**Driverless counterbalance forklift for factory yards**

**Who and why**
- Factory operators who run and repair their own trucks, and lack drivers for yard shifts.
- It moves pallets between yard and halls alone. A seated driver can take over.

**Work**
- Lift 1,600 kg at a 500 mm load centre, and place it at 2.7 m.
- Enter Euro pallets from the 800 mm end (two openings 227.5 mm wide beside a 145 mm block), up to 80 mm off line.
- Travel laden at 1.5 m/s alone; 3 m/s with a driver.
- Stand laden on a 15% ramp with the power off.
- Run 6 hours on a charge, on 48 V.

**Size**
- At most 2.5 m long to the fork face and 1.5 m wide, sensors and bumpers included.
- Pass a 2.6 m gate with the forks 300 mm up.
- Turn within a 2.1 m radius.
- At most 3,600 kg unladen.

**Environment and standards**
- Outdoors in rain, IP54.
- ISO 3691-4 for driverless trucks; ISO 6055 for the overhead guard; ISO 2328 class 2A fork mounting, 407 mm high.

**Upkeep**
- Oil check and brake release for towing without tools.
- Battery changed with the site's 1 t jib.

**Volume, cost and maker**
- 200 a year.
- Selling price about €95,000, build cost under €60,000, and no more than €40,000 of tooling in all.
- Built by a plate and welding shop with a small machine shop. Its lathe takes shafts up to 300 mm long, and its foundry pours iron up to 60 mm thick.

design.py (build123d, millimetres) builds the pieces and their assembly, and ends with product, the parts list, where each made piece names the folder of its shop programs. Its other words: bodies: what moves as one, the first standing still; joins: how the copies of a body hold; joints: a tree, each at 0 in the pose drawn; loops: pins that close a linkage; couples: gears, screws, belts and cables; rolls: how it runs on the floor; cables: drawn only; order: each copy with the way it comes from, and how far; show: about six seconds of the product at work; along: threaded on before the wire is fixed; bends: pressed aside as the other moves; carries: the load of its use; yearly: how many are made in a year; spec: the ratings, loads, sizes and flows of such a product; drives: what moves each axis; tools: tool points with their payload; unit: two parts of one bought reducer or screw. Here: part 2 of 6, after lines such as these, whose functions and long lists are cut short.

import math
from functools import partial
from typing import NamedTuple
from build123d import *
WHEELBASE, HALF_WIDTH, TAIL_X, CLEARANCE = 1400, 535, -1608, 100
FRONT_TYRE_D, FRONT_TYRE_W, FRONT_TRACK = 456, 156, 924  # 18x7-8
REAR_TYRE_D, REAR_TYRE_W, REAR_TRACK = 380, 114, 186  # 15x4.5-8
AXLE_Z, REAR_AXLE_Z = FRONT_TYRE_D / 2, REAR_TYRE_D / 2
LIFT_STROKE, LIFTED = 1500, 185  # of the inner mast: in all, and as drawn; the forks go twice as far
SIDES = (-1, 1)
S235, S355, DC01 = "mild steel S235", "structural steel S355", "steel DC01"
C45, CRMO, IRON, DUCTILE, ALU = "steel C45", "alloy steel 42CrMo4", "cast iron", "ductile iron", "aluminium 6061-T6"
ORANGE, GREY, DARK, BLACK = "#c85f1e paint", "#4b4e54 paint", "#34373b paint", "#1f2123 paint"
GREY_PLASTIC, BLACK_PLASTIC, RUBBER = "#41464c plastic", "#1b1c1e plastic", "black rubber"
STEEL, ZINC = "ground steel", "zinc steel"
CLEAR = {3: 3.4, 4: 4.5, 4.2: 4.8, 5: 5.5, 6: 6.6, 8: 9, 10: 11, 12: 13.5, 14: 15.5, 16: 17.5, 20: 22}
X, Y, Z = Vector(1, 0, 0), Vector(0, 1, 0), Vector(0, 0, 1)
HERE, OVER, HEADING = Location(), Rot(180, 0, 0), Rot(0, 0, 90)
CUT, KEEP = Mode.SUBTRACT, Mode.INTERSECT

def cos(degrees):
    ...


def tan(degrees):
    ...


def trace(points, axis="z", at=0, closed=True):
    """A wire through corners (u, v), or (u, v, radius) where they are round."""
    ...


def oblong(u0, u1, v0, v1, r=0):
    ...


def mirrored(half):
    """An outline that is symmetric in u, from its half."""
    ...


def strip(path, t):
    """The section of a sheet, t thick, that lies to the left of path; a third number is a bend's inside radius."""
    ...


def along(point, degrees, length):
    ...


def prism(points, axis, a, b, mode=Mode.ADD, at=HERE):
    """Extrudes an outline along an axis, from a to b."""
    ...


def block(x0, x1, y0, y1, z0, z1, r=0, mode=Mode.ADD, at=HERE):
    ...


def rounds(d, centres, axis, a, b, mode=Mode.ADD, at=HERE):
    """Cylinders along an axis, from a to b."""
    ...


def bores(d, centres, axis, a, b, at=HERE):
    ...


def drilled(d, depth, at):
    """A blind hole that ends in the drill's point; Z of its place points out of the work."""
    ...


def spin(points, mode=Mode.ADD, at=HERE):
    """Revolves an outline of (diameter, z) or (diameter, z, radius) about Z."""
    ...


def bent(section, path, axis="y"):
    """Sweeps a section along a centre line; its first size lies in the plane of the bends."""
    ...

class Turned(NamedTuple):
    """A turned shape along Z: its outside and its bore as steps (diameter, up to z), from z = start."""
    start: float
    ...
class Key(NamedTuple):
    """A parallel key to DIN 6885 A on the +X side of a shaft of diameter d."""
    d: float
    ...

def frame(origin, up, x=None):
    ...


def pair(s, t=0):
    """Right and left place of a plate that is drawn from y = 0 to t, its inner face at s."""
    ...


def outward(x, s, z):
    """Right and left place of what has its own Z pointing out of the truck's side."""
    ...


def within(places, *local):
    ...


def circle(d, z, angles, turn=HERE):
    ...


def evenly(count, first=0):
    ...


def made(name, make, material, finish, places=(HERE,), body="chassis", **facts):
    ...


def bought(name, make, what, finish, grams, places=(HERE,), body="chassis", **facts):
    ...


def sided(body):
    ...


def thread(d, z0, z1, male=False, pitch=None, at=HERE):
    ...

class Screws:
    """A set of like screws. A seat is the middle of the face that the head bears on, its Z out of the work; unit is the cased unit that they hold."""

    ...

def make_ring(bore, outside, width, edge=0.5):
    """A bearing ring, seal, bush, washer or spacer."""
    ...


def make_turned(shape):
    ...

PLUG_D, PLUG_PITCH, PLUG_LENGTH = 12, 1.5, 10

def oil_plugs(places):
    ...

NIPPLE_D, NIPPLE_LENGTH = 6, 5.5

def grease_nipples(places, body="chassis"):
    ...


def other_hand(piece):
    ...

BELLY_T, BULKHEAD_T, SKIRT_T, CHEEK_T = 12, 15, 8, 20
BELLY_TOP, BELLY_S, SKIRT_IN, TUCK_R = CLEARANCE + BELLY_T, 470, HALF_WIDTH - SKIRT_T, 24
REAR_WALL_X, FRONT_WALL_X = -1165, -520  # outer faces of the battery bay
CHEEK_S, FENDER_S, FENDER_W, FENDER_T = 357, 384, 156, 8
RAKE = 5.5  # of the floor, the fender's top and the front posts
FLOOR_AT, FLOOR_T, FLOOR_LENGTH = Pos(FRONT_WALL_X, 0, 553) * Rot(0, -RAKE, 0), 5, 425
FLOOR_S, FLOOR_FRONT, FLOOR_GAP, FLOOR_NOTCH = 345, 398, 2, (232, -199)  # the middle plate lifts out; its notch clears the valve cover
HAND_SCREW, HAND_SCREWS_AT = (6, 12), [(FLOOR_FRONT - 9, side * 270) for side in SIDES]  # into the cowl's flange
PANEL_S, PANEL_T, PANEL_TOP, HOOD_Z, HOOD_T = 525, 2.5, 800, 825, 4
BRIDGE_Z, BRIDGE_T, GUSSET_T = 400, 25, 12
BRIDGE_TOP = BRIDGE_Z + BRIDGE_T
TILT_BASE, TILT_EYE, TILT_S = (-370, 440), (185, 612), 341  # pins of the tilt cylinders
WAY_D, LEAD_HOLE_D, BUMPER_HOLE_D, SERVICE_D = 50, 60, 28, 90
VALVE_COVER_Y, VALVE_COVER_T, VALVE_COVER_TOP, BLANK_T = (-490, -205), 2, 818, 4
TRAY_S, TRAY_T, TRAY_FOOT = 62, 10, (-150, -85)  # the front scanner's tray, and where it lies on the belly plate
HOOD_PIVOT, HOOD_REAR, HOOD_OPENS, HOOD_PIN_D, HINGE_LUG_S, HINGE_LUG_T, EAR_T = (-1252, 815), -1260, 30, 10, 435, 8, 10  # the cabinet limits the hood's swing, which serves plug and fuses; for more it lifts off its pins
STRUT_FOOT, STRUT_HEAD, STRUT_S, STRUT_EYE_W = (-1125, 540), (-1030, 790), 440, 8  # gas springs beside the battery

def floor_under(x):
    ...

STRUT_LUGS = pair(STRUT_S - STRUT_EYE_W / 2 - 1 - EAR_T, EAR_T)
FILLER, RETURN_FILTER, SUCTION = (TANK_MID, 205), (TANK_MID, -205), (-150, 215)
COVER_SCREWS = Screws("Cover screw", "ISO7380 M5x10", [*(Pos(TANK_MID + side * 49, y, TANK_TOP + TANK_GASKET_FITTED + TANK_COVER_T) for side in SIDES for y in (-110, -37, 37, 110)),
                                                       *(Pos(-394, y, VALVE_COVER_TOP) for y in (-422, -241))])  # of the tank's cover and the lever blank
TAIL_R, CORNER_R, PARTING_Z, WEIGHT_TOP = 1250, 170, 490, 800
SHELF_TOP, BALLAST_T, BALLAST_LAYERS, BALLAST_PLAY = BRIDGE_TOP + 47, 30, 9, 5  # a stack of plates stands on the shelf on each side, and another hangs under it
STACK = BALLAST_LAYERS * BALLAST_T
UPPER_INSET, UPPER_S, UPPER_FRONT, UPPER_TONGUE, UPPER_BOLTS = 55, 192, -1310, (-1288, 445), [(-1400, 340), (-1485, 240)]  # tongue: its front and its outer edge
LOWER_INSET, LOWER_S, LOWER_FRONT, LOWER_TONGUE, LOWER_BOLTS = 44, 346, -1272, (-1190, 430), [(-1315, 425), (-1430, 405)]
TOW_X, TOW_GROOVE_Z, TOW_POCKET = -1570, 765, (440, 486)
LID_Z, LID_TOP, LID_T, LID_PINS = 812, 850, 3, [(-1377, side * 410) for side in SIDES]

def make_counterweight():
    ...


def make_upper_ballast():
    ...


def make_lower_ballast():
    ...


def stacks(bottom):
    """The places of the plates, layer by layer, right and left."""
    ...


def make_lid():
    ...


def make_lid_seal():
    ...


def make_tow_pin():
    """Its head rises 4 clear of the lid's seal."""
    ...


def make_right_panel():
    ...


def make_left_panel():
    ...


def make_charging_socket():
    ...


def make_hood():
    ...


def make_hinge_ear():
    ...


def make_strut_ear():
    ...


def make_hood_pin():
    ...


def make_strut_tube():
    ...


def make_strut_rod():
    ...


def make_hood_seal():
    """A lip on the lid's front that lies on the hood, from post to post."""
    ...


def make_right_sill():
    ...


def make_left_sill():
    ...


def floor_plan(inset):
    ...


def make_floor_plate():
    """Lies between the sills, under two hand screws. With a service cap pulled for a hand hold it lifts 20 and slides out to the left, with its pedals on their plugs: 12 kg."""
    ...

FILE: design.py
def make_floor_mat():
    with BuildPart() as mat:
        prism(floor_plan(1), "z", 0, MAT_T)
        for y in PEDAL_Y:
            block(PEDAL_X - 85, PEDAL_X + 85, y - 38, y + 38, 0, MAT_T, r=5, mode=CUT)
        bores(SERVICE_D + 8, SERVICE_HOLES, "z", 0, MAT_T)
        bores(40, HAND_SCREWS_AT, "z", 0, MAT_T)
    return mat.part


def make_hand_screw():
    d, length = HAND_SCREW
    with BuildPart() as screw:
        Turned(-length, [(d, 0), (12, 10), (24, 15)], edge=0.5).turn()
    return screw.part


def make_step_mat():
    with BuildPart() as mat:
        block(FLOOR_NOTCH[0], SILL_END - 2, 0, STEP_MAT_W, 0, MAT_T, r=3)
    return mat.part


def make_cap(d, t, high):
    """A closed grommet for a hole d in a sheet t thick."""
    with BuildPart() as cap:
        spin([(0, 0), (d - 8, 0), (d - 8, -t - 2), (d + 3, -t - 2, 1), (d + 3, -t), (d, -t), (d, 0), (d + 6, 0), (d + 6, high, 0.4 * high), (0, high)])
    return cap.part


def valve_cover_line():
    return [(-294, floor_under(-294) + FLOOR_T + 0.3), (-300, 680, 60), (-346, 712, 20), (-368, VALVE_COVER_TOP, 16), (FRONT_WALL_X + 2, VALVE_COVER_TOP)]


def make_valve_cover():
    with BuildPart() as wrap:
        prism(strip(valve_cover_line(), VALVE_COVER_T), "y", VALVE_COVER_Y[0] + VALVE_COVER_T, VALVE_COVER_Y[1] - VALVE_COVER_T)
        for k in range(4):
            y = VALVE_COVER_Y[0] + 60 + 55 * k
            block(-470, -405, y - 4, y + 4, 810, 820, r=4, mode=CUT)
        COVER_SCREWS.clear()
    return wrap.part


def make_lever_blank():
    """Shuts the lever slots from below."""
    under = VALVE_COVER_TOP - VALVE_COVER_T
    with BuildPart() as blank:
        block(-480, -385, VALVE_COVER_Y[0] + 45, VALVE_COVER_Y[1] - 25, under - BLANK_T, under, r=5)
        COVER_SCREWS.tap()
    return blank.part


def make_valve_cover_side():
    line = valve_cover_line()
    with BuildPart() as side:
        prism(strip(line, VALVE_COVER_T)[:len(line)] + [(line[-1][0], floor_under(line[-1][0]) + FLOOR_T + 0.3)], "y", 0, VALVE_COVER_T)
        bores(LOWERING_D, [LOWERING_AT], "y", 0, VALVE_COVER_T)  # reaches the emergency lowering screw
        VALVE_COVER_SCREWS.clear(Pos(0, VALVE_COVER_Y[0], 0))
    return side.part


TRUNK_ENTRY, PEDAL_X, PEDAL_Y = (-1205, -300), 303, (-110, 10)
LOWERING_D, LOWERING_AT = 22, (-445, 742)
SILL_S, SILL_END, HOSE_GAP, MAT_T, STEP_MAT_W = PANEL_S - 5, 378, 78, 5, 162
ENTRY_CABLES = [(25, (0, 0)), (7, (12, 13)), (5, (5, -17))]  # trunk, armrest, seat
STRUT_SPAN, STRUT_SLOPE = math.dist(STRUT_FOOT, STRUT_HEAD), math.degrees(math.atan2(STRUT_HEAD[1] - STRUT_FOOT[1], STRUT_HEAD[0] - STRUT_FOOT[0]))
STRUT_OPEN = Vector(*HOOD_PIVOT) + (Vector(*STRUT_HEAD) - Vector(*HOOD_PIVOT)).rotate(Axis.Z, HOOD_OPENS)
STRUT_STROKE = round((STRUT_OPEN - Vector(*STRUT_FOOT)).length - STRUT_SPAN, 1)
STRUTS = [Pos(STRUT_FOOT[0], side * STRUT_S, STRUT_FOOT[1]) * Rot(0, -STRUT_SLOPE, 0) for side in SIDES]
HOOD_PINS = [*(frame((HOOD_PIVOT[0], side * (HINGE_LUG_S - 1), HOOD_PIVOT[1]), -Y * side) for side in SIDES),
             *(place for x, z in (STRUT_HEAD, STRUT_FOOT) for place in outward(x, STRUT_S + STRUT_EYE_W / 2 + 1, z))]
GAS_SPRING = "gas spring 10/22, 450 N, with eyes"  # the two give 250 N m shut and 163 open, against 210 and 150 of hood and seat
SERVICE_HOLES = [((x - FRONT_WALL_X) / cos(RAKE), y) for x, y in (FILLER, RETURN_FILTER)]  # over the dipstick and the filter
SOCKET_AT = frame((-680, PANEL_S - PANEL_T, 670), Y, X)
SOCKET_SCREWS = Screws("Socket screw", "ISO7380 M5x10", within([SOCKET_AT], *(Pos(u * 44, v * 44, PANEL_T) for u in SIDES for v in SIDES)), finish="blackened steel")
WEIGHT_BOLTS = Screws("Counterweight bolt", "ISO4017 M20x60", [frame((x, side * 290, BRIDGE_Z), -Z) for side in SIDES for x in (-1335, -1230)])
BALLAST_BOLTS = Screws("Ballast bolt", "ISO4762 M20x300", [Pos(x, side * s, z) * turn for bolts, z, turn in ((UPPER_BOLTS, SHELF_TOP + STACK, HERE), (LOWER_BOLTS, BRIDGE_TOP - STACK, OVER)) for side in SIDES for x, s in bolts])
LID_SCREWS = Screws("Lid screw", "ISO4762 M8x70", [Pos(*at, LID_TOP + 4) for at in LID_PINS], finish="stainless steel")
PANEL_SCREWS = Screws("Panel screw", "FLANGED M6x16", [Pos(x, side * 491, PANEL_TOP + PANEL_T) for side in SIDES for x in (REAR_WALL_X + BULKHEAD_T / 2, FRONT_WALL_X - BULKHEAD_T / 2)],
                      bought="flanged button head screw M6x16, hexagon socket 4", grams=5, threads=[thread(6, 0, -16, True)])
FLOOR_SCREWS = Screws("Floor screw", "ISO7380 M5x12", [FLOOR_AT * Pos(x, side * s, 0) for x, s in ((100, CHEEK_S + CHEEK_T / 2), (FLOOR_LENGTH - 15, FLOOR_S - 5)) for side in SIDES])
VALVE_COVER_SCREWS = Screws("Valve cover screw", "ISO7380 M6x10", [frame((-467, y, z), Y * side) for y, side in zip(VALVE_COVER_Y, SIDES) for z in (582, 698)])

made("Counterweight", make_counterweight, IRON, ORANGE)
made("Upper ballast", make_upper_ballast, S235, BLACK, stacks(SHELF_TOP))
made("Lower ballast", make_lower_ballast, S235, BLACK, stacks(BRIDGE_TOP - STACK))
made("Lid", make_lid, "ABS", ORANGE)
made("Lid seal", make_lid_seal, "rubber EPDM", RUBBER)
bought("Lid spacer", partial(make_ring, 8.4, 20, LID_TOP - LID_T - WEIGHT_TOP), "aluminium spacer 8.4 x 20 x 47", "aluminium", 32, [Pos(*at, WEIGHT_TOP) for at in LID_PINS])
bought("Lid washer", partial(make_ring, 8.4, 46, 3, 1), "stainless cover washer 8.4 x 46 x 3", "chrome", 36, [Pos(*at, LID_TOP + 1) for at in LID_PINS])
bought("Sealing washer", partial(make_ring, 8.4, 44, 1, 0.2), "EPDM sealing washer 8.4 x 44 x 1", RUBBER, 2, [Pos(*at, LID_TOP) for at in LID_PINS], material="rubber EPDM")
bought("Tow pin", make_tow_pin, "tow pin 20 x 375 with loop handle and ring", "chrome", 1050, [Pos(TOW_X, 0, TOW_GROOVE_Z)])
made("Right panel", make_right_panel, DC01, GREY)
made("Left panel", make_left_panel, DC01, GREY)
bought("Charging socket", make_charging_socket, "charging socket with flap and drive interlock, 48 V 250 A, IP54", BLACK_PLASTIC, 650, [SOCKET_AT], threads=SOCKET_SCREWS.threads(PANEL_T, SOCKET_AT))
made("Hood", make_hood, S235, "#3c4447 paint", body="hood")
made("Hinge ear", make_hinge_ear, S355, "#3c4447 paint", pair(HINGE_LUG_S + HINGE_LUG_T + 1, EAR_T), "hood")
made("Strut ear", make_strut_ear, S355, "#3c4447 paint", STRUT_LUGS, "hood")
bought("Hood pin", make_hood_pin, "shoulder screw 10 x 10, M8, hexagon socket 5", "blackened steel", 20, HOOD_PINS, ["hood", "hood", "chassis"], threads=[thread(8, -10, -22, True)])
bought("Strut tube", make_strut_tube, GAS_SPRING, BLACK, 170, STRUTS, sided("strut tube"))
bought("Strut rod", make_strut_rod, GAS_SPRING, "chrome", 150, STRUTS, sided("strut rod"))
bought("Hood seal", make_hood_seal, "self-adhesive EPDM lip seal 15 x 15, cut to length", RUBBER, 68, material="rubber EPDM")
made("Floor plate", make_floor_plate, S235, GREY, [FLOOR_AT])
bought("Hand screw", make_hand_screw, "knurled thumb screw DIN464 M6x12, steel", ZINC, 28, [FLOOR_AT * Pos(*at, 0) for at in HAND_SCREWS_AT], threads=[thread(HAND_SCREW[0], 0, -HAND_SCREW[1], True)])
made("Right sill", make_right_sill, S235, GREY, [FLOOR_AT])
made("Left sill", make_left_sill, S235, GREY, [FLOOR_AT])
made("Floor mat", make_floor_mat, "rubber NR", RUBBER, [FLOOR_AT])
made("Step mat", make_step_mat, "rubber NR", RUBBER, within([FLOOR_AT], *pair(FLOOR_S + FLOOR_GAP + 1, STEP_MAT_W)))
bought("Service cap", partial(make_cap, SERVICE_D, FLOOR_T, MAT_T), "closed rubber grommet for a hole of 90 in 5 mm sheet", RUBBER, 50, [FLOOR_AT * Pos(*at, 0) for at in SERVICE_HOLES], material="rubber NBR")
made("Valve cover", make_valve_cover, DC01, DARK)
made("Valve cover side", make_valve_cover_side, DC01, DARK, [Pos(0, VALVE_COVER_Y[0], 0), Pos(0, VALVE_COVER_Y[1] - VALVE_COVER_T, 0)])
bought("Valve cover cap", partial(make_cap, LOWERING_D, VALVE_COVER_T, 2), "closed rubber grommet for a hole of 22 in 2 mm sheet", RUBBER, 2,
       [frame((LOWERING_AT[0], y, LOWERING_AT[1]), Y * side) for y, side in zip(VALVE_COVER_Y, SIDES)], material="rubber EPDM")
made("Lever blank", make_lever_blank, S235, BLACK)

# ================================================================ drive units: each piece's Z is s
AXLES = outward(0, 0, AXLE_Z)
CASE_D, GEAR_HOUSING_PILOT, FLANGE_S, REDUCER_D = 184, 190, CHEEK_S - 20, 140
MOTOR_S, GEARS_S, PILOT_S, DISC_S = 93, 262, 376, 480  # motor's tail, motor's face, end of the housing's pilot, wheel's disc
TAPER_60, TAPER_35 = (60, 110, 23.75, 22, 19), (35, 72, 18.25, 17, 15)  # 30212 and 30207: bore, outside, in all, cone, cup
TAPER_80, TAPER_50 = (80, 125, 29, 29, 22), (50, 80, 20, 20, 15.5)  # 32016 X and 32010 X
BALL_25, HUB_CUPS = (25, 52, 15, 33.6), (378, 420)  # 6205: bore, outside, width, over the inner ring
WHEEL_PILOT, WHEEL_PCD, WHEEL_FLANGE_D, PIVOT_S, PIVOT_W, PIVOT_D = 84, 124, 150, 285, 32, 194
SNUG, SEAT, NIP, SHRUNK = 0.01, 0.02, 0.04, 0.09  # interference: seats of ball bearings (k5) and roller bearings (m5), rings in their housings (P7), shrink fits
SPLINE_MODULE, SPLINE_PLAY, WHEEL_SPLINE, KING_SPLINE = 2, 0.15, (24, 300, 324), (23, 506, 527)  # involute splines: teeth, from, to; under 70 MPa on the flanks at peak torque
WHEEL_NECK, KING_NECK = (42.8, WHEEL_SPLINE[2], 341), (40.8, 478, KING_SPLINE[1])  # the hob runs out in them
PIVOT_RING = Turned(PIVOT_S, [(PIVOT_D, PIVOT_S + PIVOT_W), (204, PIVOT_S + PIVOT_W + 4)], [(CASE_D, PIVOT_S + PIVOT_W + 4)], 0.5)  # its flange takes the mast's side thrust
GEAR_HOUSING = Turned(GEARS_S, [(CASE_D + SHRUNK, PIVOT_RING.end), (198, FLANGE_S), (256, CHEEK_S), (GEAR_HOUSING_PILOT, PILOT_S), (146, 458)],
                      [(REDUCER_D - SHRUNK, 340), (110 - NIP, HUB_CUPS[0]), (98, HUB_CUPS[1]), (110 - NIP, 458)])
MOTOR_HOUSING = Turned(MOTOR_S, [(CASE_D, GEARS_S), (REDUCER_D - 0.15, GEARS_S + 4)], [(155 - SHRUNK, 213), (148, 238), (52, 258), (40 - NIP, GEARS_S + 4)])
END_SHIELD = Turned(73, [(CASE_D, MOTOR_S), (154.8, MOTOR_S + 4)], [(40, 76.5), (52, MOTOR_S + 4)])
ROTOR_SHAFT = Turned(3, [(11.98, 18), (19.98, 78), (25 + SNUG, 93), (32 + NIP, 243), (25 + SNUG, 267), (19.98, 294)], edge=0.5)
HUB_NUT_S = HUB_CUPS[0] - TAPER_60[2]
WHEEL_SHAFT = Turned(WHEEL_SPLINE[1], [(SPLINE_MODULE * (WHEEL_SPLINE[0] + 2), WHEEL_NECK[2]), (55, HUB_NUT_S + 4), (60 + SEAT, HUB_CUPS[1] + TAPER_60[2]), (90, 462), (WHEEL_FLANGE_D, DISC_S), (WHEEL_PILOT - 0.1, DISC_S + 12)])
SUN_KEY, BRAKE_KEY = Key(20, 6, 6, 3.5, 269, 22), Key(20, 6, 6, 3.5, 48, 22)
REDUCER_PEGS, PEG_FLOOR, BRAKE_S = [along((0, 0), a, 62.5) for a in evenly(4)], 350, 18
LEAD_S, LEAD_ANGLE, LEAD_PITCH, LEAD_BUSH_D, TRACTION_CORE, PUMP_CORE = 114, 135, 18, 14, 10, 13  # three single cores to each motor: 25 and 50 mm2
WHEEL_THREAD = (55, 341, HUB_NUT_S + 0.5, True, 2)

OIL_PLUGS = [frame((0, side * 72.5, sum(HUB_CUPS) / 2), Y * side) for side in SIDES]  # fill above, drain below


def gap_edge(module, count, backlash, r):
    """Half the angle of a gap between 20 degree involute teeth, at that radius."""
    pitch = module * count / 2
    roll = math.acos(min(pitch * cos(20) / r, 1))
    return math.degrees((math.pi * module + 2 * backlash) / (4 * pitch) + math.tan(roll) - roll - tan(20)) + 20


def teeth(module, backlash, count, z0, z1):
    """Cuts the gaps, with a tooth on +X."""
    pitch = module * count / 2
    root, tip = pitch - 1.25 * module, pitch + module + 1
    low = max(pitch * cos(20), root)

    def flank(r, side):
        return Vector(*along((0, 0), side * gap_edge(module, count, backlash, r), r), z0)

    edges = [Edge.make_line(flank(r, -1), flank(r, 1)) for r in (root, tip)]
    for side in SIDES:
        edges.append(Edge.make_spline([flank(low + (tip - low) * k / 5, side) for k in range(6)]))
        edges += [Edge.make_line(flank(root, side), flank(low, side))] if low > root else []
    section = Face(Wire(edges))
    gap = Solid.extrude(section.fillet_2d(0.4 * module + (0.87 * module) ** 2 / pitch, section.vertices().sort_by(Axis.X)[:2]), Z * (z1 - z0))
    add([Rot(0, 0, a) * gap for a in evenly(count, 180 / count)], mode=CUT)


def spline_bore(count):
    return SPLINE_MODULE * count - 2.5


def spline_outline(count):
    """The broach's section for a hub on that spline."""
    low, high = SPLINE_MODULE * count / 2 * cos(20), SPLINE_MODULE * (count / 2 + 1) + 0.3
    radii = [low + (high - low) * k / 4 for k in range(5)]
    return [along((0, 0), a + side * gap_edge(SPLINE_MODULE, count, 0, r), r) for a in evenly(count, 180 / count) for side in SIDES for r in radii[::side]]


def make_gear_housing():
    with BuildPart() as housing:
        GEAR_HOUSING.turn()
        FLANGE_SCREWS.clear(AXLES[0])
        TIE_SCREWS.clear(AXLES[0])
        bores(8.1, REDUCER_PEGS, "z", 339, PEG_FLOOR)
        for place in OIL_PLUGS:
            bores(PLUG_D, [(0, 0)], "z", -30, 2, place)
    return housing.part


def make_motor_housing():
    with BuildPart() as housing:
        MOTOR_HOUSING.turn()
        TIE_SCREWS.tap(AXLES[0])
        SHIELD_SCREWS.tap(AXLES[0])
        bores(LEAD_BUSH_D, [(k * LEAD_PITCH, LEAD_S) for k in (-1, 0, 1)], "x", 60, CASE_D / 2, Rot(0, 0, LEAD_ANGLE))  # phase leads
    return housing.part


def make_end_shield():
    with BuildPart() as shield:
        END_SHIELD.turn()
        SHIELD_SCREWS.clear(AXLES[0])
        BRAKE_SCREWS.tap(AXLES[0])
    return shield.part


def make_rotor_shaft():
    with BuildPart() as shaft:
        ROTOR_SHAFT.turn()
        SUN_KEY.seat()
        BRAKE_KEY.seat()
    return shaft.part


def make_wheel_shaft():
    with BuildPart() as shaft:
        WHEEL_SHAFT.turn()
        spin(oblong(WHEEL_NECK[0], 60, *WHEEL_NECK[1:]), CUT)
        teeth(SPLINE_MODULE, SPLINE_PLAY, *WHEEL_SPLINE)
        FRONT_WHEEL_BOLTS.tap(AXLES[0])
    return shaft.part


def make_key(key):
    with BuildPart() as piece:
        prism(oblong(-key.width / 2, key.width / 2, -SEAT, key.length + SEAT, key.width / 2), "x", 0, key.height)
    return piece.part


def key_places(axes, *keys):
    return within(axes, *(Pos(key.d / 2 - key.sunk, 0, key.start) for key in keys))


def make_cup(bore, outside, total, cone, cup):
    """Outer ring of a taper roller bearing, its back on z = 0."""
    race = 0.5 * bore + 0.55 * outside
    with BuildPart() as ring:
        spin([(race, 0), (outside - 3, 0), (outside, 1.5), (outside, cup), (race + 2 * cup * tan(15), cup)])
    return ring.part


def make_cone(bore, outside, total, cone, cup):
    """Inner ring with its rollers and cage, in the cup's coordinates."""
    race, first = 0.5 * bore + 0.55 * outside - 0.1, total - cone
    with BuildPart() as ring:
        spin([(bore, first), (race + 2 * first * tan(15), first), (race + 2 * cup * tan(15), cup), (1.35 * bore, cup + 1), (1.35 * bore, total), (bore + 3, total), (bore, total - 1.5)])
    return ring.part


def make_ball_ring(bore, outside, width, parting, inner):
    """A ring of a ball bearing; the balls are drawn as a bead in the outer one, which runs in the inner one's groove."""
    d, race = (bore, parting) if inner else (outside, parting + 0.1)
    edge = d + (1 if inner else -1)
    with BuildPart() as ring:
        spin([(race, 0), (edge, 0), (d, 0.5), (d, width - 0.5), (edge, width), (race, width), (race, 0.7 * width), (race - 0.25 * width, width / 2), (race, 0.3 * width)])
    return ring.part


def make_lip_seal(shaft, outside, width):
    """DIN 3760 A, its closed face on z = 0."""
    with BuildPart() as seal:
        spin([(shaft + 3, 0), (outside - 1, 0), (outside, 1), (outside, width), (outside - 5, width), (outside - 5, 2.5), (shaft + 6, 2.5), (shaft + 6, width - 1), (shaft + 3, width - 1), (shaft, 0.7 * width)])
    return seal.part


def make_slotted_nut(d, outside, high):
    with BuildPart() as nut:
        Turned(0, [(outside, high)], [(d, high)]).turn()
        for place in circle(outside, 0, evenly(4, 45)):
            block(-2.5, 1, -3, 3, 0, high, mode=CUT, at=place)
    return nut.part


def make_stator():
    with BuildPart() as stator:
        spin([(96, 123), (104, 123), (104, 101, 6), (142, 101, 6), (142, 123), (155, 123), (155, 212), (153, 213), (142, 213), (142, 235, 6), (104, 235, 6), (104, 213), (96, 213)])
    return stator.part


def make_rotor():
    with BuildPart() as rotor:
        spin([(32, 123), (60, 123), (60, 111), (90, 111), (90, 123), (95.2, 123), (95.2, 213), (90, 213), (90, 225), (60, 225), (60, 213), (32, 213)])
    return rotor.part


def make_reducer_ring():
    """Shrunk into the gear housing, which holds 3600 N m against the 1444 of peak torque; the pegs only clock it."""
    with BuildPart() as ring:
        Turned(GEARS_S + 4, [(REDUCER_D, 340)], [(44, 274), (112, 340)]).turn()
        rounds(8, REDUCER_PEGS, "z", 340, 348)
    return ring.part


def make_reducer_carrier():
    with BuildPart() as carrier:
        Turned(274.1, [(111.8, 338), (80, 340.9)], [(43, 300), (spline_bore(WHEEL_SPLINE[0]), 340.9)]).turn()
        prism(spline_outline(WHEEL_SPLINE[0]), "z", 300, 341, CUT)
    return carrier.part


def make_reducer_sun():
    with BuildPart() as sun:
        Turned(267, [(42.8, 299.8)], [(20, 299.8)], 0.5).turn()
        SUN_KEY.slot(267, 300)
    return sun.part


def make_brake_body():
    with BuildPart() as brake:
        Turned(BRAKE_S, [(148, 52), (143, 64), (148, END_SHIELD.start)], [(30, 44), (112, END_SHIELD.start)]).turn()
        block(-140, -70, -8, 8, 42, 50)  # hand release for towing, reached with the floor plate lifted out
        BRAKE_SCREWS.clear(AXLES[0])
        ENCODER_SCREWS.tap(AXLES[0])
    return brake.part


def make_brake_disc():
    with BuildPart() as disc:
        Turned(44.1, [(40, 62), (110, END_SHIELD.start - 0.2)], [(20, END_SHIELD.start - 0.2)], 0.5).turn()
        BRAKE_KEY.slot(44, END_SHIELD.start)
    return disc.part


def make_encoder_case():
    with BuildPart() as case:
        Turned(2, [(52, BRAKE_S - 3), (80, BRAKE_S)], [(24.2, BRAKE_S)], 0.5).turn()
        ENCODER_SCREWS.clear(AXLES[0])
    return case.part


def make_rim(width, disc):
    """An 8 inch rim about z = 0; disc: where its 10 mm disc begins."""
    half = width / 2 - 4
    with BuildPart() as rim:
        spin([(WHEEL_PILOT, disc), (191, disc), (191, 12 - half), (215, -half), (250, -half), (250, 8 - half), (222, 8 - half), (203, 18 - half), (203, half - 18), (222, half - 8),
              (250, half - 8), (250, half, 3), (215, half, 6), (191, half - 12, 6), (191, disc + 10, 6), (WHEEL_PILOT, disc + 10)])
        bores(CLEAR[14], [along((0, 0), a, WHEEL_PCD / 2) for a in evenly(5)], "z", disc, disc + 10)
    return rim.part


def make_tyre(d, width, lugs):
    half, bead = width / 2, width / 2 - 4
    side = [(203, bead - 18), (222, bead - 8), (250, bead - 8), (254, bead), (0.72 * d, half, 60), (d - 40, half - 2, 20), (d, half - 14, 14)]
    groove = Solid.extrude(Face(trace([(-5, 12), (5, 12), (24, half + 2), (6, half + 2)], "x", d / 2 - 14)), X * 20)
    with BuildPart() as tyre:
        spin(side + [(v, -z, *r) for v, z, *r in reversed(side)])
        for ring, turn in ((0.72 * d + 14, HERE), (0.72 * d + 14, OVER), (d - 78, HERE), (d - 78, OVER)):  # rings on the side walls
            spin(oblong(ring, ring + 6, half - 3, half + 1), CUT, turn)
        add([Rot(0, 0, a) * groove for a in evenly(lugs)] + [Rot(0, 0, a) * OVER * groove for a in evenly(lugs, 180 / lugs)], mode=CUT)
    return tyre.part


FLANGE_SCREWS = Screws("Flange screw", "ISO4762 M12x35", within(AXLES, *circle(224, FLANGE_S, range(72, 289, 36), OVER)))
TIE_SCREWS = Screws("Motor screw", "ISO4762 M8x130", within(AXLES, *circle(166, PILOT_S, evenly(4, 45))))
SHIELD_SCREWS = Screws("Shield screw", "ISO4762 M6x35", within(AXLES, *circle(169.5, END_SHIELD.start, evenly(4), OVER)))
BRAKE_SCREWS = Screws("Brake screw", "ISO4762 M6x65", within(AXLES, *circle(132, BRAKE_S, evenly(3), OVER)))
ENCODER_SCREWS = Screws("Encoder screw", "ISO4762 M4x10", within(AXLES, *circle(66, BRAKE_S - 3, (90, 270), OVER)))
FRONT_WHEEL_BOLTS = Screws("Front wheel bolt", "ISO4017 M14x25", within(AXLES, *circle(WHEEL_PCD, DISC_S + 10, evenly(5))), sided("wheel"), "blackened steel")
HUB_BEARINGS = within(AXLES, Pos(0, 0, HUB_CUPS[0]) * OVER, Pos(0, 0, HUB_CUPS[1]))
MOTOR_BEARINGS, FRONT_WHEELS = within(AXLES, Pos(0, 0, 78), Pos(0, 0, 243)), within(AXLES, Pos(0, 0, FRONT_TRACK / 2))
BEARING_60, SEAL_90 = "taper roller bearing 30212, 60 x 110 x 23.75", "radial lip seal DIN 3760, 90/110/12, NBR"
TRACTION_MOTOR, REDUCER = "frameless induction motor 48 V 4 kW, 155 x 90, with winding thermistor", "two-stage planetary reducer kit 27:1, 1600 N m"
BRAKE, ENCODER, FRONT_WHEEL = "spring-applied brake with hand release, 36 N m, 24 V 40 W, bore 20, 148 x 55", "hollow shaft quadrature encoder 12 V, bore 12 with clamp ring", "solid tyre 18x7-8 on its rim 4.33R-8"
MOTOR_HOUSINGS = [AXLES[0], AXLES[1] * Rot(0, 0, 90)]

made("Gear housing", make_gear_housing, IRON, BLACK, AXLES)  # half full of oil and sealed, so the rotor seal bears its warm air; it meets the motor housing on liquid gasket
made("Motor housing", make_motor_housing, IRON, BLACK, MOTOR_HOUSINGS)
made("End shield", make_end_shield, IRON, "blackened steel", AXLES)  # the brake's disc rubs on it
GEAR_PLUGS = oil_plugs(within(AXLES, *OIL_PLUGS))
bought("Rotor seal", partial(make_lip_seal, 25, 40, 7), "radial lip seal DIN 3760, 25/40/7, NBR, short pressure lip (BABSL) for 1 bar at 4050 rpm", RUBBER, 8, within(AXLES, Pos(0, 0, GEARS_S - 3)), material="rubber NBR")
bought("Preload spring", partial(make_ring, 42, 51, 1.5, 0.2), "wave spring for a 52 mm bearing, 3.5 free, 1.5 fitted", STEEL, 3, within(AXLES, Pos(0, 0, 76.5)))
bought("Lead bush", partial(make_ring, TRACTION_CORE, LEAD_BUSH_D + 0.5, 10), "ribbed rubber cable seal 14 for a 10 mm lead", RUBBER, 1,
       within(MOTOR_HOUSINGS, *(Rot(0, 0, LEAD_ANGLE) * frame((78, k * LEAD_PITCH, LEAD_S), X) for k in (-1, 0, 1))), material="rubber NBR")
made("Rotor shaft", make_rotor_shaft, C45, STEEL, AXLES, sided("rotor"))
made("Wheel shaft", make_wheel_shaft, CRMO, "blackened steel", AXLES, sided("wheel"), threads=[thread(*WHEEL_THREAD)])
bought("Pivot ring", partial(make_turned, PIVOT_RING), "graphite-plugged bronze flanged bush 184 x 194 x 36, flange 204 x 4", "bronze", 1040, AXLES, material="phosphor bronze")
bought("Hub cup", partial(make_cup, *TAPER_60), BEARING_60, STEEL, 290, HUB_BEARINGS)
bought("Hub cone", partial(make_cone, *TAPER_60), BEARING_60, STEEL, 590, HUB_BEARINGS, sided("wheel"))
bought("Hub seal", partial(make_lip_seal, 90, 110, 12), SEAL_90, RUBBER, 70, within(AXLES, Pos(0, 0, GEAR_HOUSING.end) * OVER), material="rubber NBR")
bought("Hub nut", partial(make_slotted_nut, 55, 75, 11), "slotted lock nut M55x2, 75 x 11, self-locking", STEEL, 160, within(AXLES, Pos(0, 0, HUB_NUT_S - 11)), sided("wheel"), threads=[thread(55, 0, 11, pitch=2)])
bought("Rotor key", partial(make_key, SUN_KEY), "parallel key DIN6885 A 6 x 6 x 22, steel C45", STEEL, 6, key_places(AXLES, SUN_KEY, BRAKE_KEY), sided("rotor"))
bought("Reducer ring", make_reducer_ring, REDUCER, STEEL, 3600, AXLES)
bought("Reducer carrier", make_reducer_carrier, REDUCER, STEEL, 3700, AXLES, sided("wheel"))
bought("Reducer sun", make_reducer_sun, REDUCER, STEEL, 250, AXLES, sided("rotor"))
bought("Stator", make_stator, TRACTION_MOTOR, "copper", 10500, AXLES)
bought("Rotor", make_rotor, TRACTION_MOTOR, STEEL, 4500, AXLES, sided("rotor"))
bought("Motor bearing outer ring", partial(make_ball_ring, *BALL_25, False), "BEARING 6205", STEEL, 90, MOTOR_BEARINGS)
bought("Motor bearing inner ring", partial(make_ball_ring, *BALL_25, True), "BEARING 6205", STEEL, 40, MOTOR_BEARINGS, sided("rotor"))
bought("Brake body", make_brake_body, BRAKE, ZINC, 4100, AXLES, threads=ENCODER_SCREWS.threads(3, AXLES[0], 2))
bought("Brake disc", make_brake_disc, BRAKE, STEEL, 450, AXLES, sided("rotor"))
bought("Encoder case", make_encoder_case, ENCODER, BLACK_PLASTIC, 70, AXLES)
bought("Encoder hub", partial(make_ring, 12, 24, 13), ENCODER, "aluminium", 12, within(AXLES, Pos(0, 0, 4)), sided("rotor"))
bought("Front rim", partial(make_rim, FRONT_TYRE_W, DISC_S - FRONT_TRACK / 2), FRONT_WHEEL, "#2c3038 paint", 8000, FRONT_WHEELS, sided("wheel"), material=S235)
bought("Front tyre", partial(make_tyre, FRONT_TYRE_D, FRONT_TYRE_W, 18), FRONT_WHEEL, RUBBER, 21000, FRONT_WHEELS, sided("wheel"), material="rubber NR")

KINGPIN_AT, STUBS = Pos(-WHEELBASE, 0, 0), outward(-WHEELBASE, 0, REAR_AXLE_Z)
MODULE, GEAR_TEETH, PINION_TEETH, BACKLASH, GEAR_Z = 4, 60, 17, 0.3, (496, 531)
PINION_BEARING = -42  # from the kingpin, seen from above
PINION_AT = KINGPIN_AT * Rot(0, 0, PINION_BEARING) * Pos(MODULE * (GEAR_TEETH + PINION_TEETH) / 2, 0, 0)
GEAR_HUB_D, GEAR_HUB_Z, KING_STEP_Z, KING_TRACK_D = 80, 480, 453, 95  # the two lip seals run on the gear's hub and on the kingpin's track
KING_HOUSING_D, KING_PCD, KING_CUPS, STEER_PLATE_Z, STEER_PLATE_T = 160, 190, (BRIDGE_Z + TAPER_80[2], GEAR_HUB_Z - TAPER_60[2]), 550, 15
LEG, LEG_Z, LEG_BEVEL, LEG_PILOT = (100, 60), (135, 300), 18, (16, 15)  # the leg between the tyres; its butt weld lies 85 under the seal's track
DOWEL_D, DOWEL_FIT, KING_DOWELS = 10, 0.03, [(-WHEELBASE + side * KING_PCD / 2, 0) for side in SIDES]  # dowels are that much tight in one piece, and loose in the other
DOWEL_IN_IRON = 0.01  # less tight in the kingpin housing, whose grey iron would crack
DOWEL_ROOM = 0.3  # round the front dowel in the bridge plate: the rear one locates, and this takes up their pitch
FOOT_D, FLATS_TOP, FLATS_R = 93, 383, 3  # the kingpin's foot, flattened to the leg's width
GEARHEAD_D, GEARHEAD_PILOT, GEARHEAD_SHAFT, SPIGOT_PLAY = 140, 90, 45, 0.08
KING_HOUSING = Turned(386, [(220, BRIDGE_Z), (KING_HOUSING_D, GEAR_Z[0] - 4)], [(TAPER_80[1] - NIP, KING_CUPS[0]), (115, KING_CUPS[1] - 10), (98, KING_CUPS[1]), (TAPER_60[1] - NIP, GEAR_Z[0] - 4)])
KING_NIPPLE_AT = Rot(0, 0, 120) * frame((KING_HOUSING_D / 2, 0, 446), X)  # fills the room between the bearings; it is reached, and the gears' teeth are greased, with the lid off
KINGPIN = Turned(LEG_Z[1] - LEG_PILOT[1], [(LEG_PILOT[0] - 0.1, LEG_Z[1]), (FOOT_D, FLATS_TOP + 2), (KING_TRACK_D, BRIDGE_Z), (TAPER_80[0] + SEAT, KING_STEP_Z), (TAPER_60[0] + SEAT, KING_NECK[1]),
                                           (SPLINE_MODULE * (KING_SPLINE[0] + 2), KING_SPLINE[2]), (40, 546), (9.98, 582)], edge=0.5, roots={BRIDGE_Z: 1.5, KING_STEP_Z: 3})
PINION_SPLINE, KING_THREAD = 16, (40, 530.5, 546, True, 1.5)
GEAR_BLANK = Turned(GEAR_HUB_Z, [(GEAR_HUB_D, GEAR_Z[0]), (MODULE * (GEAR_TEETH + 2), GEAR_Z[1])], [(spline_bore(KING_SPLINE[0]), GEAR_Z[1])], 0.5)
PINION_BLANK = Turned(GEAR_Z[0] - 2, [(MODULE * (PINION_TEETH + 2), GEAR_Z[1] + 2)], [(spline_bore(PINION_SPLINE), GEAR_Z[1] + 2)], 0.5)
AXLE_D, AXLE_STEPS, REAR_DISC_S = 60, (50, 92), 102
REAR_CUPS = (AXLE_STEPS[0] + TAPER_50[2], 95)
NUT_S = REAR_CUPS[1] + TAPER_35[2]
REAR_AXLE = Turned(-130, [(30, 3 - NUT_S), (34.98, -AXLE_STEPS[1]), (49.98, -AXLE_STEPS[0]), (AXLE_D, -LEG[1] / 2), (AXLE_D + 0.07, LEG[1] / 2), (AXLE_D, AXLE_STEPS[0]), (49.98, AXLE_STEPS[1]), (34.98, NUT_S - 3), (30, 130)],
                   edge=0.5, roots={side * s: r for side in SIDES for s, r in zip(AXLE_STEPS, (1, 3))})
AXLE_THREADS = [(30, side * NUT_S, side * 130, True, 1.5) for side in SIDES]
REAR_HUB = Turned(38, [(100, 80), (WHEEL_FLANGE_D, REAR_DISC_S), (WHEEL_PILOT - 0.1, 138)], [(TAPER_50[1] - NIP, REAR_CUPS[0]), (73, REAR_CUPS[0] + 4), (62, REAR_CUPS[1]), (TAPER_35[1] - NIP, 138)])
PILLARS, PILLAR_SEAT, PILLAR_HIGH = [(-1208, -150), (-1240, 60), (-1400, -152)], (20, 5), STEER_PLATE_Z - BRIDGE_TOP
PILLAR = Turned(1 - PILLAR_SEAT[1], [(PILLAR_SEAT[0] - 0.04, 0), (34, PILLAR_HIGH), (PILLAR_SEAT[0] - 0.04, PILLAR_HIGH + PILLAR_SEAT[1] - 1)], edge=0.5)


def make_steering_gear():
    with BuildPart() as gear:
        GEAR_BLANK.turn()
        teeth(MODULE, BACKLASH, GEAR_TEETH, *GEAR_Z)
        prism(spline_outline(KING_SPLINE[0]), "z", GEAR_BLANK.start, GEAR_BLANK.end, CUT)
    return gear.part


def make_steering_pinion():
    """Splined to the gear motor: 20 MPa on the flanks at the peak's 340 N m."""
    with BuildPart() as pinion:
        PINION_BLANK.turn()
        teeth(MODULE, BACKLASH, PINION_TEETH, PINION_BLANK.start, PINION_BLANK.end)
        prism(spline_outline(PINION_SPLINE), "z", PINION_BLANK.start, PINION_BLANK.end, CUT)
    return pinion.part


def make_kingpin():
    """With the tyres skidding sideways, 6 kN m: 120 MPa under the lower bearing, 280 in its fillet. Bends and bumps give 140 there at most, against an endurance limit of 170."""
    with BuildPart() as pin:
        KINGPIN.turn()
        spin(oblong(KING_NECK[0], 59, *KING_NECK[1:]), CUT)
        teeth(SPLINE_MODULE, SPLINE_PLAY, *KING_SPLINE)
        for side in SIDES:
            prism([(side * LEG[1] / 2, KINGPIN.start), (side * LEG[1] / 2, FLATS_TOP, FLATS_R), (side * FOOT_D, FLATS_TOP), (side * FOOT_D, KINGPIN.start)], "x", -FOOT_D, FOOT_D, CUT)
    return pin.part


def make_steering_leg():
    """Butt-welded to the kingpin's foot, both bevels filled flush: with the tyres skidding sideways, 90 MPa at the weld's face and 36 at its root."""
    half, top = LEG[1] / 2, LEG_Z[1]
    with BuildPart() as leg:
        prism(mirrored([(half, LEG_Z[0]), (half, top - LEG_BEVEL), (half - LEG_BEVEL, top)]), "x", -LEG[0] / 2, LEG[0] / 2)
        bores(AXLE_D, [(0, REAR_AXLE_Z)], "y", -half, half)
        drilled(LEG_PILOT[0], LEG_PILOT[1] + 3, Pos(0, 0, top))
    return leg.part


def make_kingpin_housing():
    with BuildPart() as housing:
        KING_HOUSING.turn()
        KING_HOUSING_SCREWS.tap(KINGPIN_AT)
        bores(DOWEL_D - DOWEL_IN_IRON, KING_DOWELS, "z", KING_HOUSING.start, BRIDGE_Z, KINGPIN_AT.inverse())
        bores(NIPPLE_D, [(0, 0)], "z", -40, 1, KING_NIPPLE_AT)
    return housing.part


def make_rear_axle():
    """In a sideways skid, 135 MPa under an inner bearing and 310 in its fillet."""
    with BuildPart() as axle:
        REAR_AXLE.turn()
    return axle.part


def make_rear_hub():
    with BuildPart() as hub:
        REAR_HUB.turn()
        REAR_WHEEL_BOLTS.tap(STUBS[0])
    return hub.part


def make_hub_cap():
    with BuildPart() as cap:
        spin([(71, -9), (72.3, -8), (72.3, -0.5), (71, 0), (0, 0), (0, -2), (67, -2), (67, -9)])
    return cap.part


def steering_blank(bore):
    """The plate before it is machined."""
    top = STEER_PLATE_Z + STEER_PLATE_T
    with BuildPart() as blank:
        prism([(-1445, 45, 25), (-1445, -60, 25), (-1422, -173, 15), (-1188, -173, 15), (-1188, -60, 25), (-1218, 85, 20)], "z", STEER_PLATE_Z, top)
        bores(bore, [(0, 0)], "z", STEER_PLATE_Z, top, PINION_AT)
        bores(16, [(-WHEELBASE, 0)], "z", STEER_PLATE_Z, top)
        PILLAR_SCREWS.clear()
        GEARMOTOR_SCREWS.clear()
        ANGLE_SENSOR_SCREWS.tap()
    return blank.part


def make_steering_plate():
    with BuildPart() as plate:
        add(steering_blank(GEARHEAD_PILOT + SPIGOT_PLAY))
        bores(PILLAR_SEAT[0], PILLARS, "z", STEER_PLATE_Z, STEER_PLATE_Z + PILLAR_SEAT[1])
    return plate.part


def make_pillar():
    with BuildPart() as tube:
        PILLAR.turn()
        bores(CLEAR[12], [(0, 0)], "z", PILLAR.start, PILLAR.end)
    return tube.part


def make_steering_motor():
    face = STEER_PLATE_Z + STEER_PLATE_T
    with BuildPart() as motor:
        spin([(GEARHEAD_SHAFT, face - 12), (GEARHEAD_PILOT - 1, face - 12), (GEARHEAD_PILOT, face - 11), (GEARHEAD_PILOT, face), (GEARHEAD_D, face), (GEARHEAD_D, face + 95), (104, face + 100), (104, face + 205),
              (80, face + 210), (80, face + 232), (0, face + 232), (0, face + 40), (GEARHEAD_SHAFT, face + 40)])
        GEARMOTOR_SCREWS.tap(PINION_AT)
    return motor.part


def make_steering_motor_shaft():
    with BuildPart() as shaft:
        Turned(PINION_BLANK.start + 0.5, [(SPLINE_MODULE * (PINION_SPLINE + 2), PINION_BLANK.end), (GEARHEAD_SHAFT - 0.1, STEER_PLATE_Z + STEER_PLATE_T + 39.9)], edge=0.5).turn()
        teeth(SPLINE_MODULE, SPLINE_PLAY, PINION_SPLINE, PINION_BLANK.start, PINION_BLANK.end)
        PINION_SCREW.tap(PINION_AT)
    return shaft.part


def make_angle_sensor():
    with BuildPart() as sensor:
        Turned(0, [(72, 4), (46, 26)], [(20.2, 26)], 0.5).turn()
        bores(CLEAR[4], [(-29, 0), (29, 0)], "z", 0, 4)
    return sensor.part


SENSOR_AT = KINGPIN_AT * Pos(0, 0, STEER_PLATE_Z + STEER_PLATE_T)
KING_HOUSING_SCREWS = Screws("Kingpin housing screw", "ISO4762 M12x40", within([KINGPIN_AT], *circle(KING_PCD, BRIDGE_TOP, evenly(6, 30))))
PILLAR_SCREWS = Screws("Pillar screw", "ISO4762 M12x160", [Pos(*at, STEER_PLATE_Z + STEER_PLATE_T) for at in PILLARS])
GEARMOTOR_SCREWS = Screws("Steering motor screw", "ISO4762 M8x30", within([PINION_AT], *circle(116, STEER_PLATE_Z, evenly(4, 45), OVER)))
PINION_SCREW = Screws("Pinion screw", "ISO4017 M10x20", [PINION_AT * Pos(0, 0, PINION_BLANK.start - 4) * OVER], "pinion")
ANGLE_SENSOR_SCREWS = Screws("Angle sensor screw", "ISO4762 M4x12", within([SENSOR_AT], Pos(-29, 0, 4), Pos(29, 0, 4)))
REAR_WHEEL_BOLTS = Screws("Rear wheel bolt", "ISO4017 M14x30", within(STUBS, *circle(WHEEL_PCD, REAR_DISC_S + 10, evenly(5))), sided("rear wheel"), "blackened steel")
LOWER_KING_BEARING, UPPER_KING_BEARING = [KINGPIN_AT * Pos(0, 0, KING_CUPS[0]) * OVER], [KINGPIN_AT * Pos(0, 0, KING_CUPS[1])]
INNER_REAR_BEARINGS, OUTER_REAR_BEARINGS, REAR_WHEELS = within(STUBS, Pos(0, 0, REAR_CUPS[0]) * OVER), within(STUBS, Pos(0, 0, REAR_CUPS[1])), within(STUBS, Pos(0, 0, REAR_TRACK / 2))
BEARING_80, BEARING_50 = "taper roller bearing 32016 X, 80 x 125 x 29", "taper roller bearing 32010 X, 50 x 80 x 20"
BEARING_35, REAR_WHEEL, END_WASHER = "taper roller bearing 30207, 35 x 72 x 18.25", "solid tyre 15x4.5-8 on its rim 3.00D-8", "shaft end washer 11 x 44 x 4"
STEERING_MOTOR, ANGLE_SENSOR = "planetary gear motor 48 V 0.8 kW, 64:1, size 140, 240 N m rated and 400 peak, splined shaft on taper rollers for 14 kN, with encoder", "absolute angle sensor, hollow shaft 10 with clamp ring, sprung stator coupling for 0.5 of offset, CAN, 24 V"

made("Kingpin housing", make_kingpin_housing, IRON, BLACK, [KINGPIN_AT])
made("Kingpin", make_kingpin, S355, STEEL, [KINGPIN_AT], "steering", threads=[thread(*KING_THREAD)])
made("Steering leg", make_steering_leg, S355, BLACK, [KINGPIN_AT], "steering")
bought("Kingpin dowel", partial(make_turned, Turned(-12, [(DOWEL_D, 12)], edge=1)), "dowel pin ISO 8734 10 x 24, hardened", STEEL, 15, [Pos(*at, BRIDGE_Z) for at in KING_DOWELS])
made("Rear axle", make_rear_axle, CRMO, STEEL, STUBS[1:], "steering", threads=[thread(*t) for t in AXLE_THREADS])
made("Steering gear", make_steering_gear, CRMO, STEEL, [KINGPIN_AT], "steering")
made("Steering pinion", make_steering_pinion, CRMO, STEEL, [PINION_AT], "pinion")
made("Steering plate", make_steering_plate, S235, BLACK)
made("Pillar", make_pillar, C45, ZINC, [Pos(*at, BRIDGE_TOP) for at in PILLARS])
made("Rear hub", make_rear_hub, DUCTILE, BLACK, STUBS, sided("rear wheel"))
bought("Kingpin cup", partial(make_cup, *TAPER_60), BEARING_60, STEEL, 290, UPPER_KING_BEARING)
bought("Kingpin cone", partial(make_cone, *TAPER_60), BEARING_60, STEEL, 590, UPPER_KING_BEARING, "steering")
bought("Lower kingpin cup", partial(make_cup, *TAPER_80), BEARING_80, STEEL, 350, LOWER_KING_BEARING)
bought("Lower kingpin cone", partial(make_cone, *TAPER_80), BEARING_80, STEEL, 950, LOWER_KING_BEARING, "steering")
bought("Kingpin seal", partial(make_lip_seal, KING_TRACK_D, TAPER_80[1], 12), "radial lip seal DIN 3760, 95/125/12, NBR", RUBBER, 110, [KINGPIN_AT * Pos(0, 0, KING_HOUSING.start)], material="rubber NBR")
bought("Gear hub seal", partial(make_lip_seal, GEAR_HUB_D, TAPER_60[1], 10), "radial lip seal DIN 3760, 80/110/10, NBR", RUBBER, 80, [KINGPIN_AT * Pos(0, 0, KING_HOUSING.end) * OVER], material="rubber NBR")
KING_NIPPLE = grease_nipples([KINGPIN_AT * KING_NIPPLE_AT])
bought("Kingpin nut", partial(make_slotted_nut, 40, 58, 11), "slotted lock nut GUK M40x1.5, self-locking", STEEL, 100, [KINGPIN_AT * Pos(0, 0, GEAR_Z[1])], "steering", threads=[thread(40, 0, 11, pitch=1.5)])
bought("Steering motor", make_steering_motor, STEERING_MOTOR, BLACK, 13000, [PINION_AT], threads=GEARMOTOR_SCREWS.threads(STEER_PLATE_T, PINION_AT))
bought("Steering motor shaft", make_steering_motor_shaft, STEERING_MOTOR, STEEL, 1100, [PINION_AT], "pinion", threads=PINION_SCREW.threads(4.5, PINION_AT))
bought("Pinion washer", partial(make_ring, 11, 44, 4), END_WASHER, ZINC, 45, [PINION_AT * Pos(0, 0, PINION_BLANK.start - 4)], "pinion")
bought("Angle sensor", make_angle_sensor, ANGLE_SENSOR, BLACK_PLASTIC, 110, [SENSOR_AT])
bought("Angle sensor hub", partial(make_ring, 10, 20, 16), ANGLE_SENSOR, "aluminium", 10, [SENSOR_AT * Pos(0, 0, 1)], "steering")
bought("Rear cup", partial(make_cup, *TAPER_35), BEARING_35, STEEL, 110, OUTER_REAR_BEARINGS, sided("rear wheel"))
bought("Rear cone", partial(make_cone, *TAPER_35), BEARING_35, STEEL, 220, OUTER_REAR_BEARINGS, "steering")
bought("Inner rear cup", partial(make_cup, *TAPER_50), BEARING_50, STEEL, 100, INNER_REAR_BEARINGS, sided("rear wheel"))
bought("Inner rear cone", partial(make_cone, *TAPER_50), BEARING_50, STEEL, 270, INNER_REAR_BEARINGS, "steering")
bought("Rear seal", partial(make_lip_seal, AXLE_D, TAPER_50[1], 8), "radial lip seal DIN 3760, 60/80/8, NBR", RUBBER, 35, within(STUBS, Pos(0, 0, REAR_HUB.start)), sided("rear wheel"), material="rubber NBR")
bought("Rear washer", partial(make_ring, 30.2, 47, 4), "hardened hub washer 30 x 47 x 4", STEEL, 32, within(STUBS, Pos(0, 0, NUT_S)), "steering")
bought("Rear nut", partial(make_slotted_nut, 30, 45, 10), "slotted lock nut GUK M30x1.5, self-locking", STEEL, 60, within(STUBS, Pos(0, 0, NUT_S + 4)), "steering", threads=[thread(30, 0, 10, pitch=1.5)])

bought("Hub cap", make_hub_cap, "rubber-covered sealing cap VK 72 x 9, NBR", RUBBER, 45, within(STUBS, Pos(0, 0, REAR_HUB.end)), sided("rear wheel"), material="rubber NBR")
bought("Rear rim", partial(make_rim, REAR_TYRE_W, REAR_DISC_S - REAR_TRACK / 2), REAR_WHEEL, "#2c3038 paint", 6000, REAR_WHEELS, sided("rear wheel"), material=S235)
bought("Rear tyre", partial(make_tyre, REAR_TYRE_D, REAR_TYRE_W, 16), REAR_WHEEL, RUBBER, 10000, REAR_WHEELS, sided("rear wheel"), material="rubber NR")

# ================================================================ mast
RAIL = (120, 50, 16)  # rolled channel: web, flange, wall; 130 MPa as a beam, under 200 in the flange beneath a roller
RAIL_LENGTH, OUTER_X, OUTER_S, INNER_X, INNER_S = 2035, 165, 320, 195, 267  # middle of the web, and its outer face
OUTER_BACK, INNER_BACK, OUTER_TOP = OUTER_X - RAIL[0] / 2, INNER_X - RAIL[0] / 2, CLEARANCE + RAIL_LENGTH
INNER_FOOT, INNER_TOP = CLEARANCE + LIFTED, OUTER_TOP + LIFTED
RAM_X, RAM_S, RAM_D, RAM_ROD, RAM_BASE, RAM_TOP, RAM_SEAT = 66, 250, 56, 35, 382, 2015, 2215
RAM_PISTON = (35, 70)  # from the barrel's base, lowered
SHEAVE_X, SHEAVE_Z, SHEAVE_D, CHAIN_S, CHAIN_D, HANGER_S = 105, 2212, 116, 150, 18, 172
CHAIN_R, ANCHOR_TIE_Z, CHAIN_LUG_Z, HEAD_Z = (SHEAVE_D + CHAIN_D) / 2, (1735, 1765), 500, (INNER_TOP - 25, INNER_TOP + 5)
RAIL_EYE_D = 14
TIE_BACK, TIE_RIB, TIE_GUSSET = -8, (15, 60), (15, 130)  # rib and gusset: thick, high
ANCHOR_EYE, NUT_16 = 90, 14.8  # the chain begins that far over its plate, with 20 of thread to take up; a nut's height
MAST_ROLLERS, CARRIAGE_ROLLERS, ROLLER_D = (INNER_FOOT + 55, INNER_FOOT + 475), (520, 725, 930), RAIL[0] - 2 * RAIL[2] - 0.4
FOOT_T, CAP_BOLT_R, CAP_WIDE, PIVOT_BORE, CAP_SLEEVE = 30, 116, 134, PIVOT_D + 0.5, (16.5, 20, 16)  # dowel sleeve: bore, outside, length
STUB_COLLAR, SHIM = 6, 2.5  # the shims under a roller keep it 2.5 off the web
ROLLER_STUB = Turned(-15, [(24.9, 0), (50, STUB_COLLAR), (40 + SEAT, 32)], edge=0.5)
ROLLER_RINGS = (40, ROLLER_D, 26, 58)  # bore, outside, width, over the inner ring
THRUST_D, THRUST_T, THRUST_SUNK, THRUST_PLAY = 30, 10, 3, 0.2  # the pad runs on the web, 8 MPa at full side shift, and may wear down to its screw
THRUST_SHIM, THRUST_RECESS = 2, 30.25  # shims picked from 0 to 4 under each pad set that play: they take up 4 either way of the welded frames' width, and the wear
THRUST_SEAT = OUTER_S - RAIL[2] - INNER_S - THRUST_PLAY - THRUST_T
SHEAVE_PIN = Turned(-14, [(24.9, 0), (46, 5), (35 + SNUG, 43.5)], edge=0.5)
SHEAVE = Turned(5, [(SHEAVE_D + 24, 69)], [(72 - SEAT, 22), (64, 27), (72 - SEAT, 44), (76, 69)])  # both bearings lie under the chain
SHEAVE_GROOVES = [(SHEAVE_D, 10, 34), (SHEAVE_D + 4, 38, 50), (SHEAVE_D + 4, 54, 66)]  # chain, side shift hose, carriage cable
TILT_PIN_D, TILT_LUG_S = 25, TILT_S + 16
TILT_PIN = Turned(-70, [(TILT_PIN_D - 0.2, 0), (62, 6)])
TILT_SPAN, TILT_STROKE, TILT_PORTS = math.dist(TILT_BASE, TILT_EYE), (-36.5, 35), (105, 228)  # the stroke ends the tilt both ways
TILT_SLOPE = math.degrees(math.atan2(TILT_EYE[1] - TILT_BASE[1], TILT_EYE[0] - TILT_BASE[0]))


def channel(x, s, z0, z1):
    """The right rail, open toward the middle."""
    web, flange, wall = RAIL
    block(x - web / 2, x + web / 2, -s, flange - s, z0, z1)
    block(x - web / 2 + wall, x + web / 2 - wall, wall - s, flange - s, z0, z1, mode=CUT)


def make_right_outer_rail():
    with BuildPart() as rail:
        channel(OUTER_X, OUTER_S, CLEARANCE, OUTER_TOP)
        bores(TILT_PIN_D, [TILT_EYE], "y", -OUTER_S, RAIL[2] - OUTER_S)
        bores(RAIL_EYE_D, [(OUTER_X + 25, OUTER_TOP - 17)], "y", -OUTER_S, RAIL[2] - OUTER_S)  # the frame hangs by it for painting
        CLAMP_SCREWS.tap()
    return rail.part


def make_left_outer_rail():
    return other_hand(make_right_outer_rail())


def make_right_inner_rail():
    with BuildPart() as rail:
        channel(INNER_X, INNER_S, INNER_FOOT, INNER_TOP)
        bores(25, [(OUTER_X, z) for z in MAST_ROLLERS], "y", -INNER_S, RAIL[2] - INNER_S)
        CARRIAGE_STOPS.tap()
    return rail.part


def make_left_inner_rail():
    return other_hand(make_right_inner_rail())


def make_mast_foot():
    """The front half of the bearing round the axle; the cap closes it from behind, on two dowel sleeves. Both feet are clamped on one mandrel while they are welded."""
    with BuildPart() as foot:
        prism([(0, -CAP_WIDE), (OUTER_BACK - 30, -CAP_WIDE), (OUTER_BACK, CLEARANCE - AXLE_Z), (OUTER_BACK, CAP_WIDE), (0, CAP_WIDE)], "y", 0, FOOT_T)
        bores(PIVOT_BORE, [(0, 0)], "y", 0, FOOT_T)
        CAP_BOLTS.tap(MAST_FEET[0])
        for at in SLEEVE_SEATS:
            drilled(CAP_SLEEVE[1] - DOWEL_FIT, CAP_SLEEVE[2] / 2, frame((0, *at), -X))
    return foot.part


def make_pivot_cap():
    with BuildPart() as cap:
        prism([(x, z, r) for z, x, r in mirrored([(CAP_WIDE, 0, 0), (CAP_WIDE, -75, 3), (99, -75, 6), (60, -118, 40)])], "y", 0, FOOT_T)
        bores(PIVOT_BORE, [(0, 0)], "y", 0, FOOT_T)
        CAP_BOLTS.clear(MAST_FEET[0])
        for at in SLEEVE_SEATS:
            drilled(CAP_SLEEVE[1] + DOWEL_FIT, CAP_SLEEVE[2] / 2 + 1, frame((0, *at), X))
    return cap.part


def make_ram_seat():
    with BuildPart() as tie:
        block(20, OUTER_BACK, -OUTER_S, OUTER_S, AXLE_Z + CAP_WIDE, RAM_BASE, r=4)
        BARREL_SCREWS.clear()
    return tie.part


def make_scanner_tray():
    """Reaches from the frame under the axle and hangs the front scanner head down between the rails, so that its plane lies level, 120 above the floor.
    The carriage clears that plane from 55 of fork height, at which the forks still enter a pallet."""
    with BuildPart() as tray:
        prism(strip([(TRAY_FOOT[0], BELLY_TOP), (OUTER_BACK, BELLY_TOP, 16), (OUTER_BACK, FRONT_SCANNER_Z, 16), (FRONT_SCANNER_X + 58, FRONT_SCANNER_Z)], TRAY_T), "y", -TRAY_S, TRAY_S)
        FRONT_SCANNER_SCREWS.clear()
        TRAY_SCREWS.tap(more=2)
    return tray.part


def make_anchor_tie():
    """Each chain pulls it up with 9.5 kN. Its rib and end gussets carry that past the rams' cut-outs: under 65 MPa at the welds to the rails."""
    r = RAM_D / 2 + 1
    with BuildPart() as tie:
        block(TIE_BACK, OUTER_BACK, -OUTER_S, OUTER_S, *ANCHOR_TIE_Z, r=4)
        for side in SIDES:
            block(RAM_X - r, OUTER_X, side * RAM_S - r, side * RAM_S + r, *ANCHOR_TIE_Z, r=r, mode=CUT)
            block(27, 51, side * 112 - 22, side * 112 + 22, *ANCHOR_TIE_Z, r=8, mode=CUT)  # hose and cable
        bores(CLEAR[16], [(SHEAVE_X - CHAIN_R, side * CHAIN_S) for side in SIDES], "z", *ANCHOR_TIE_Z)
        bores(12, [TIE_WAY], "z", *ANCHOR_TIE_Z)
        INCLINOMETER_SCREWS.tap()
    return tie.part


def make_tie_rib():
    s = OUTER_S - TIE_GUSSET[0]
    with BuildPart() as bar:
        block(TIE_BACK, TIE_BACK + TIE_RIB[0], -s, s, ANCHOR_TIE_Z[0] - TIE_RIB[1], ANCHOR_TIE_Z[0])
    return bar.part


def make_tie_gusset():
    top = ANCHOR_TIE_Z[0]
    with BuildPart() as plate:
        prism([(TIE_BACK, top), (TIE_BACK, top - TIE_RIB[1] - 20, 10), (OUTER_BACK - 15, top - TIE_GUSSET[1], 10), (OUTER_BACK, top - TIE_GUSSET[1]), (OUTER_BACK, top)], "y", 0, TIE_GUSSET[0])
    return plate.part


TOP_BAND = [(238, -OUTER_S - 6), (10, -OUTER_S - 6, 32), (-22, -200, 40), (-22, 200, 40), (10, OUTER_S + 6, 32), (238, OUTER_S + 6)]


def make_top_band():
    with BuildPart() as band:
        bent(Face(trace(oblong(-6, 6, -25, 25))), TOP_BAND, "z")
        bores(11, [(side * 165, 0) for side in SIDES], "x", -30, -14)
    return band.part
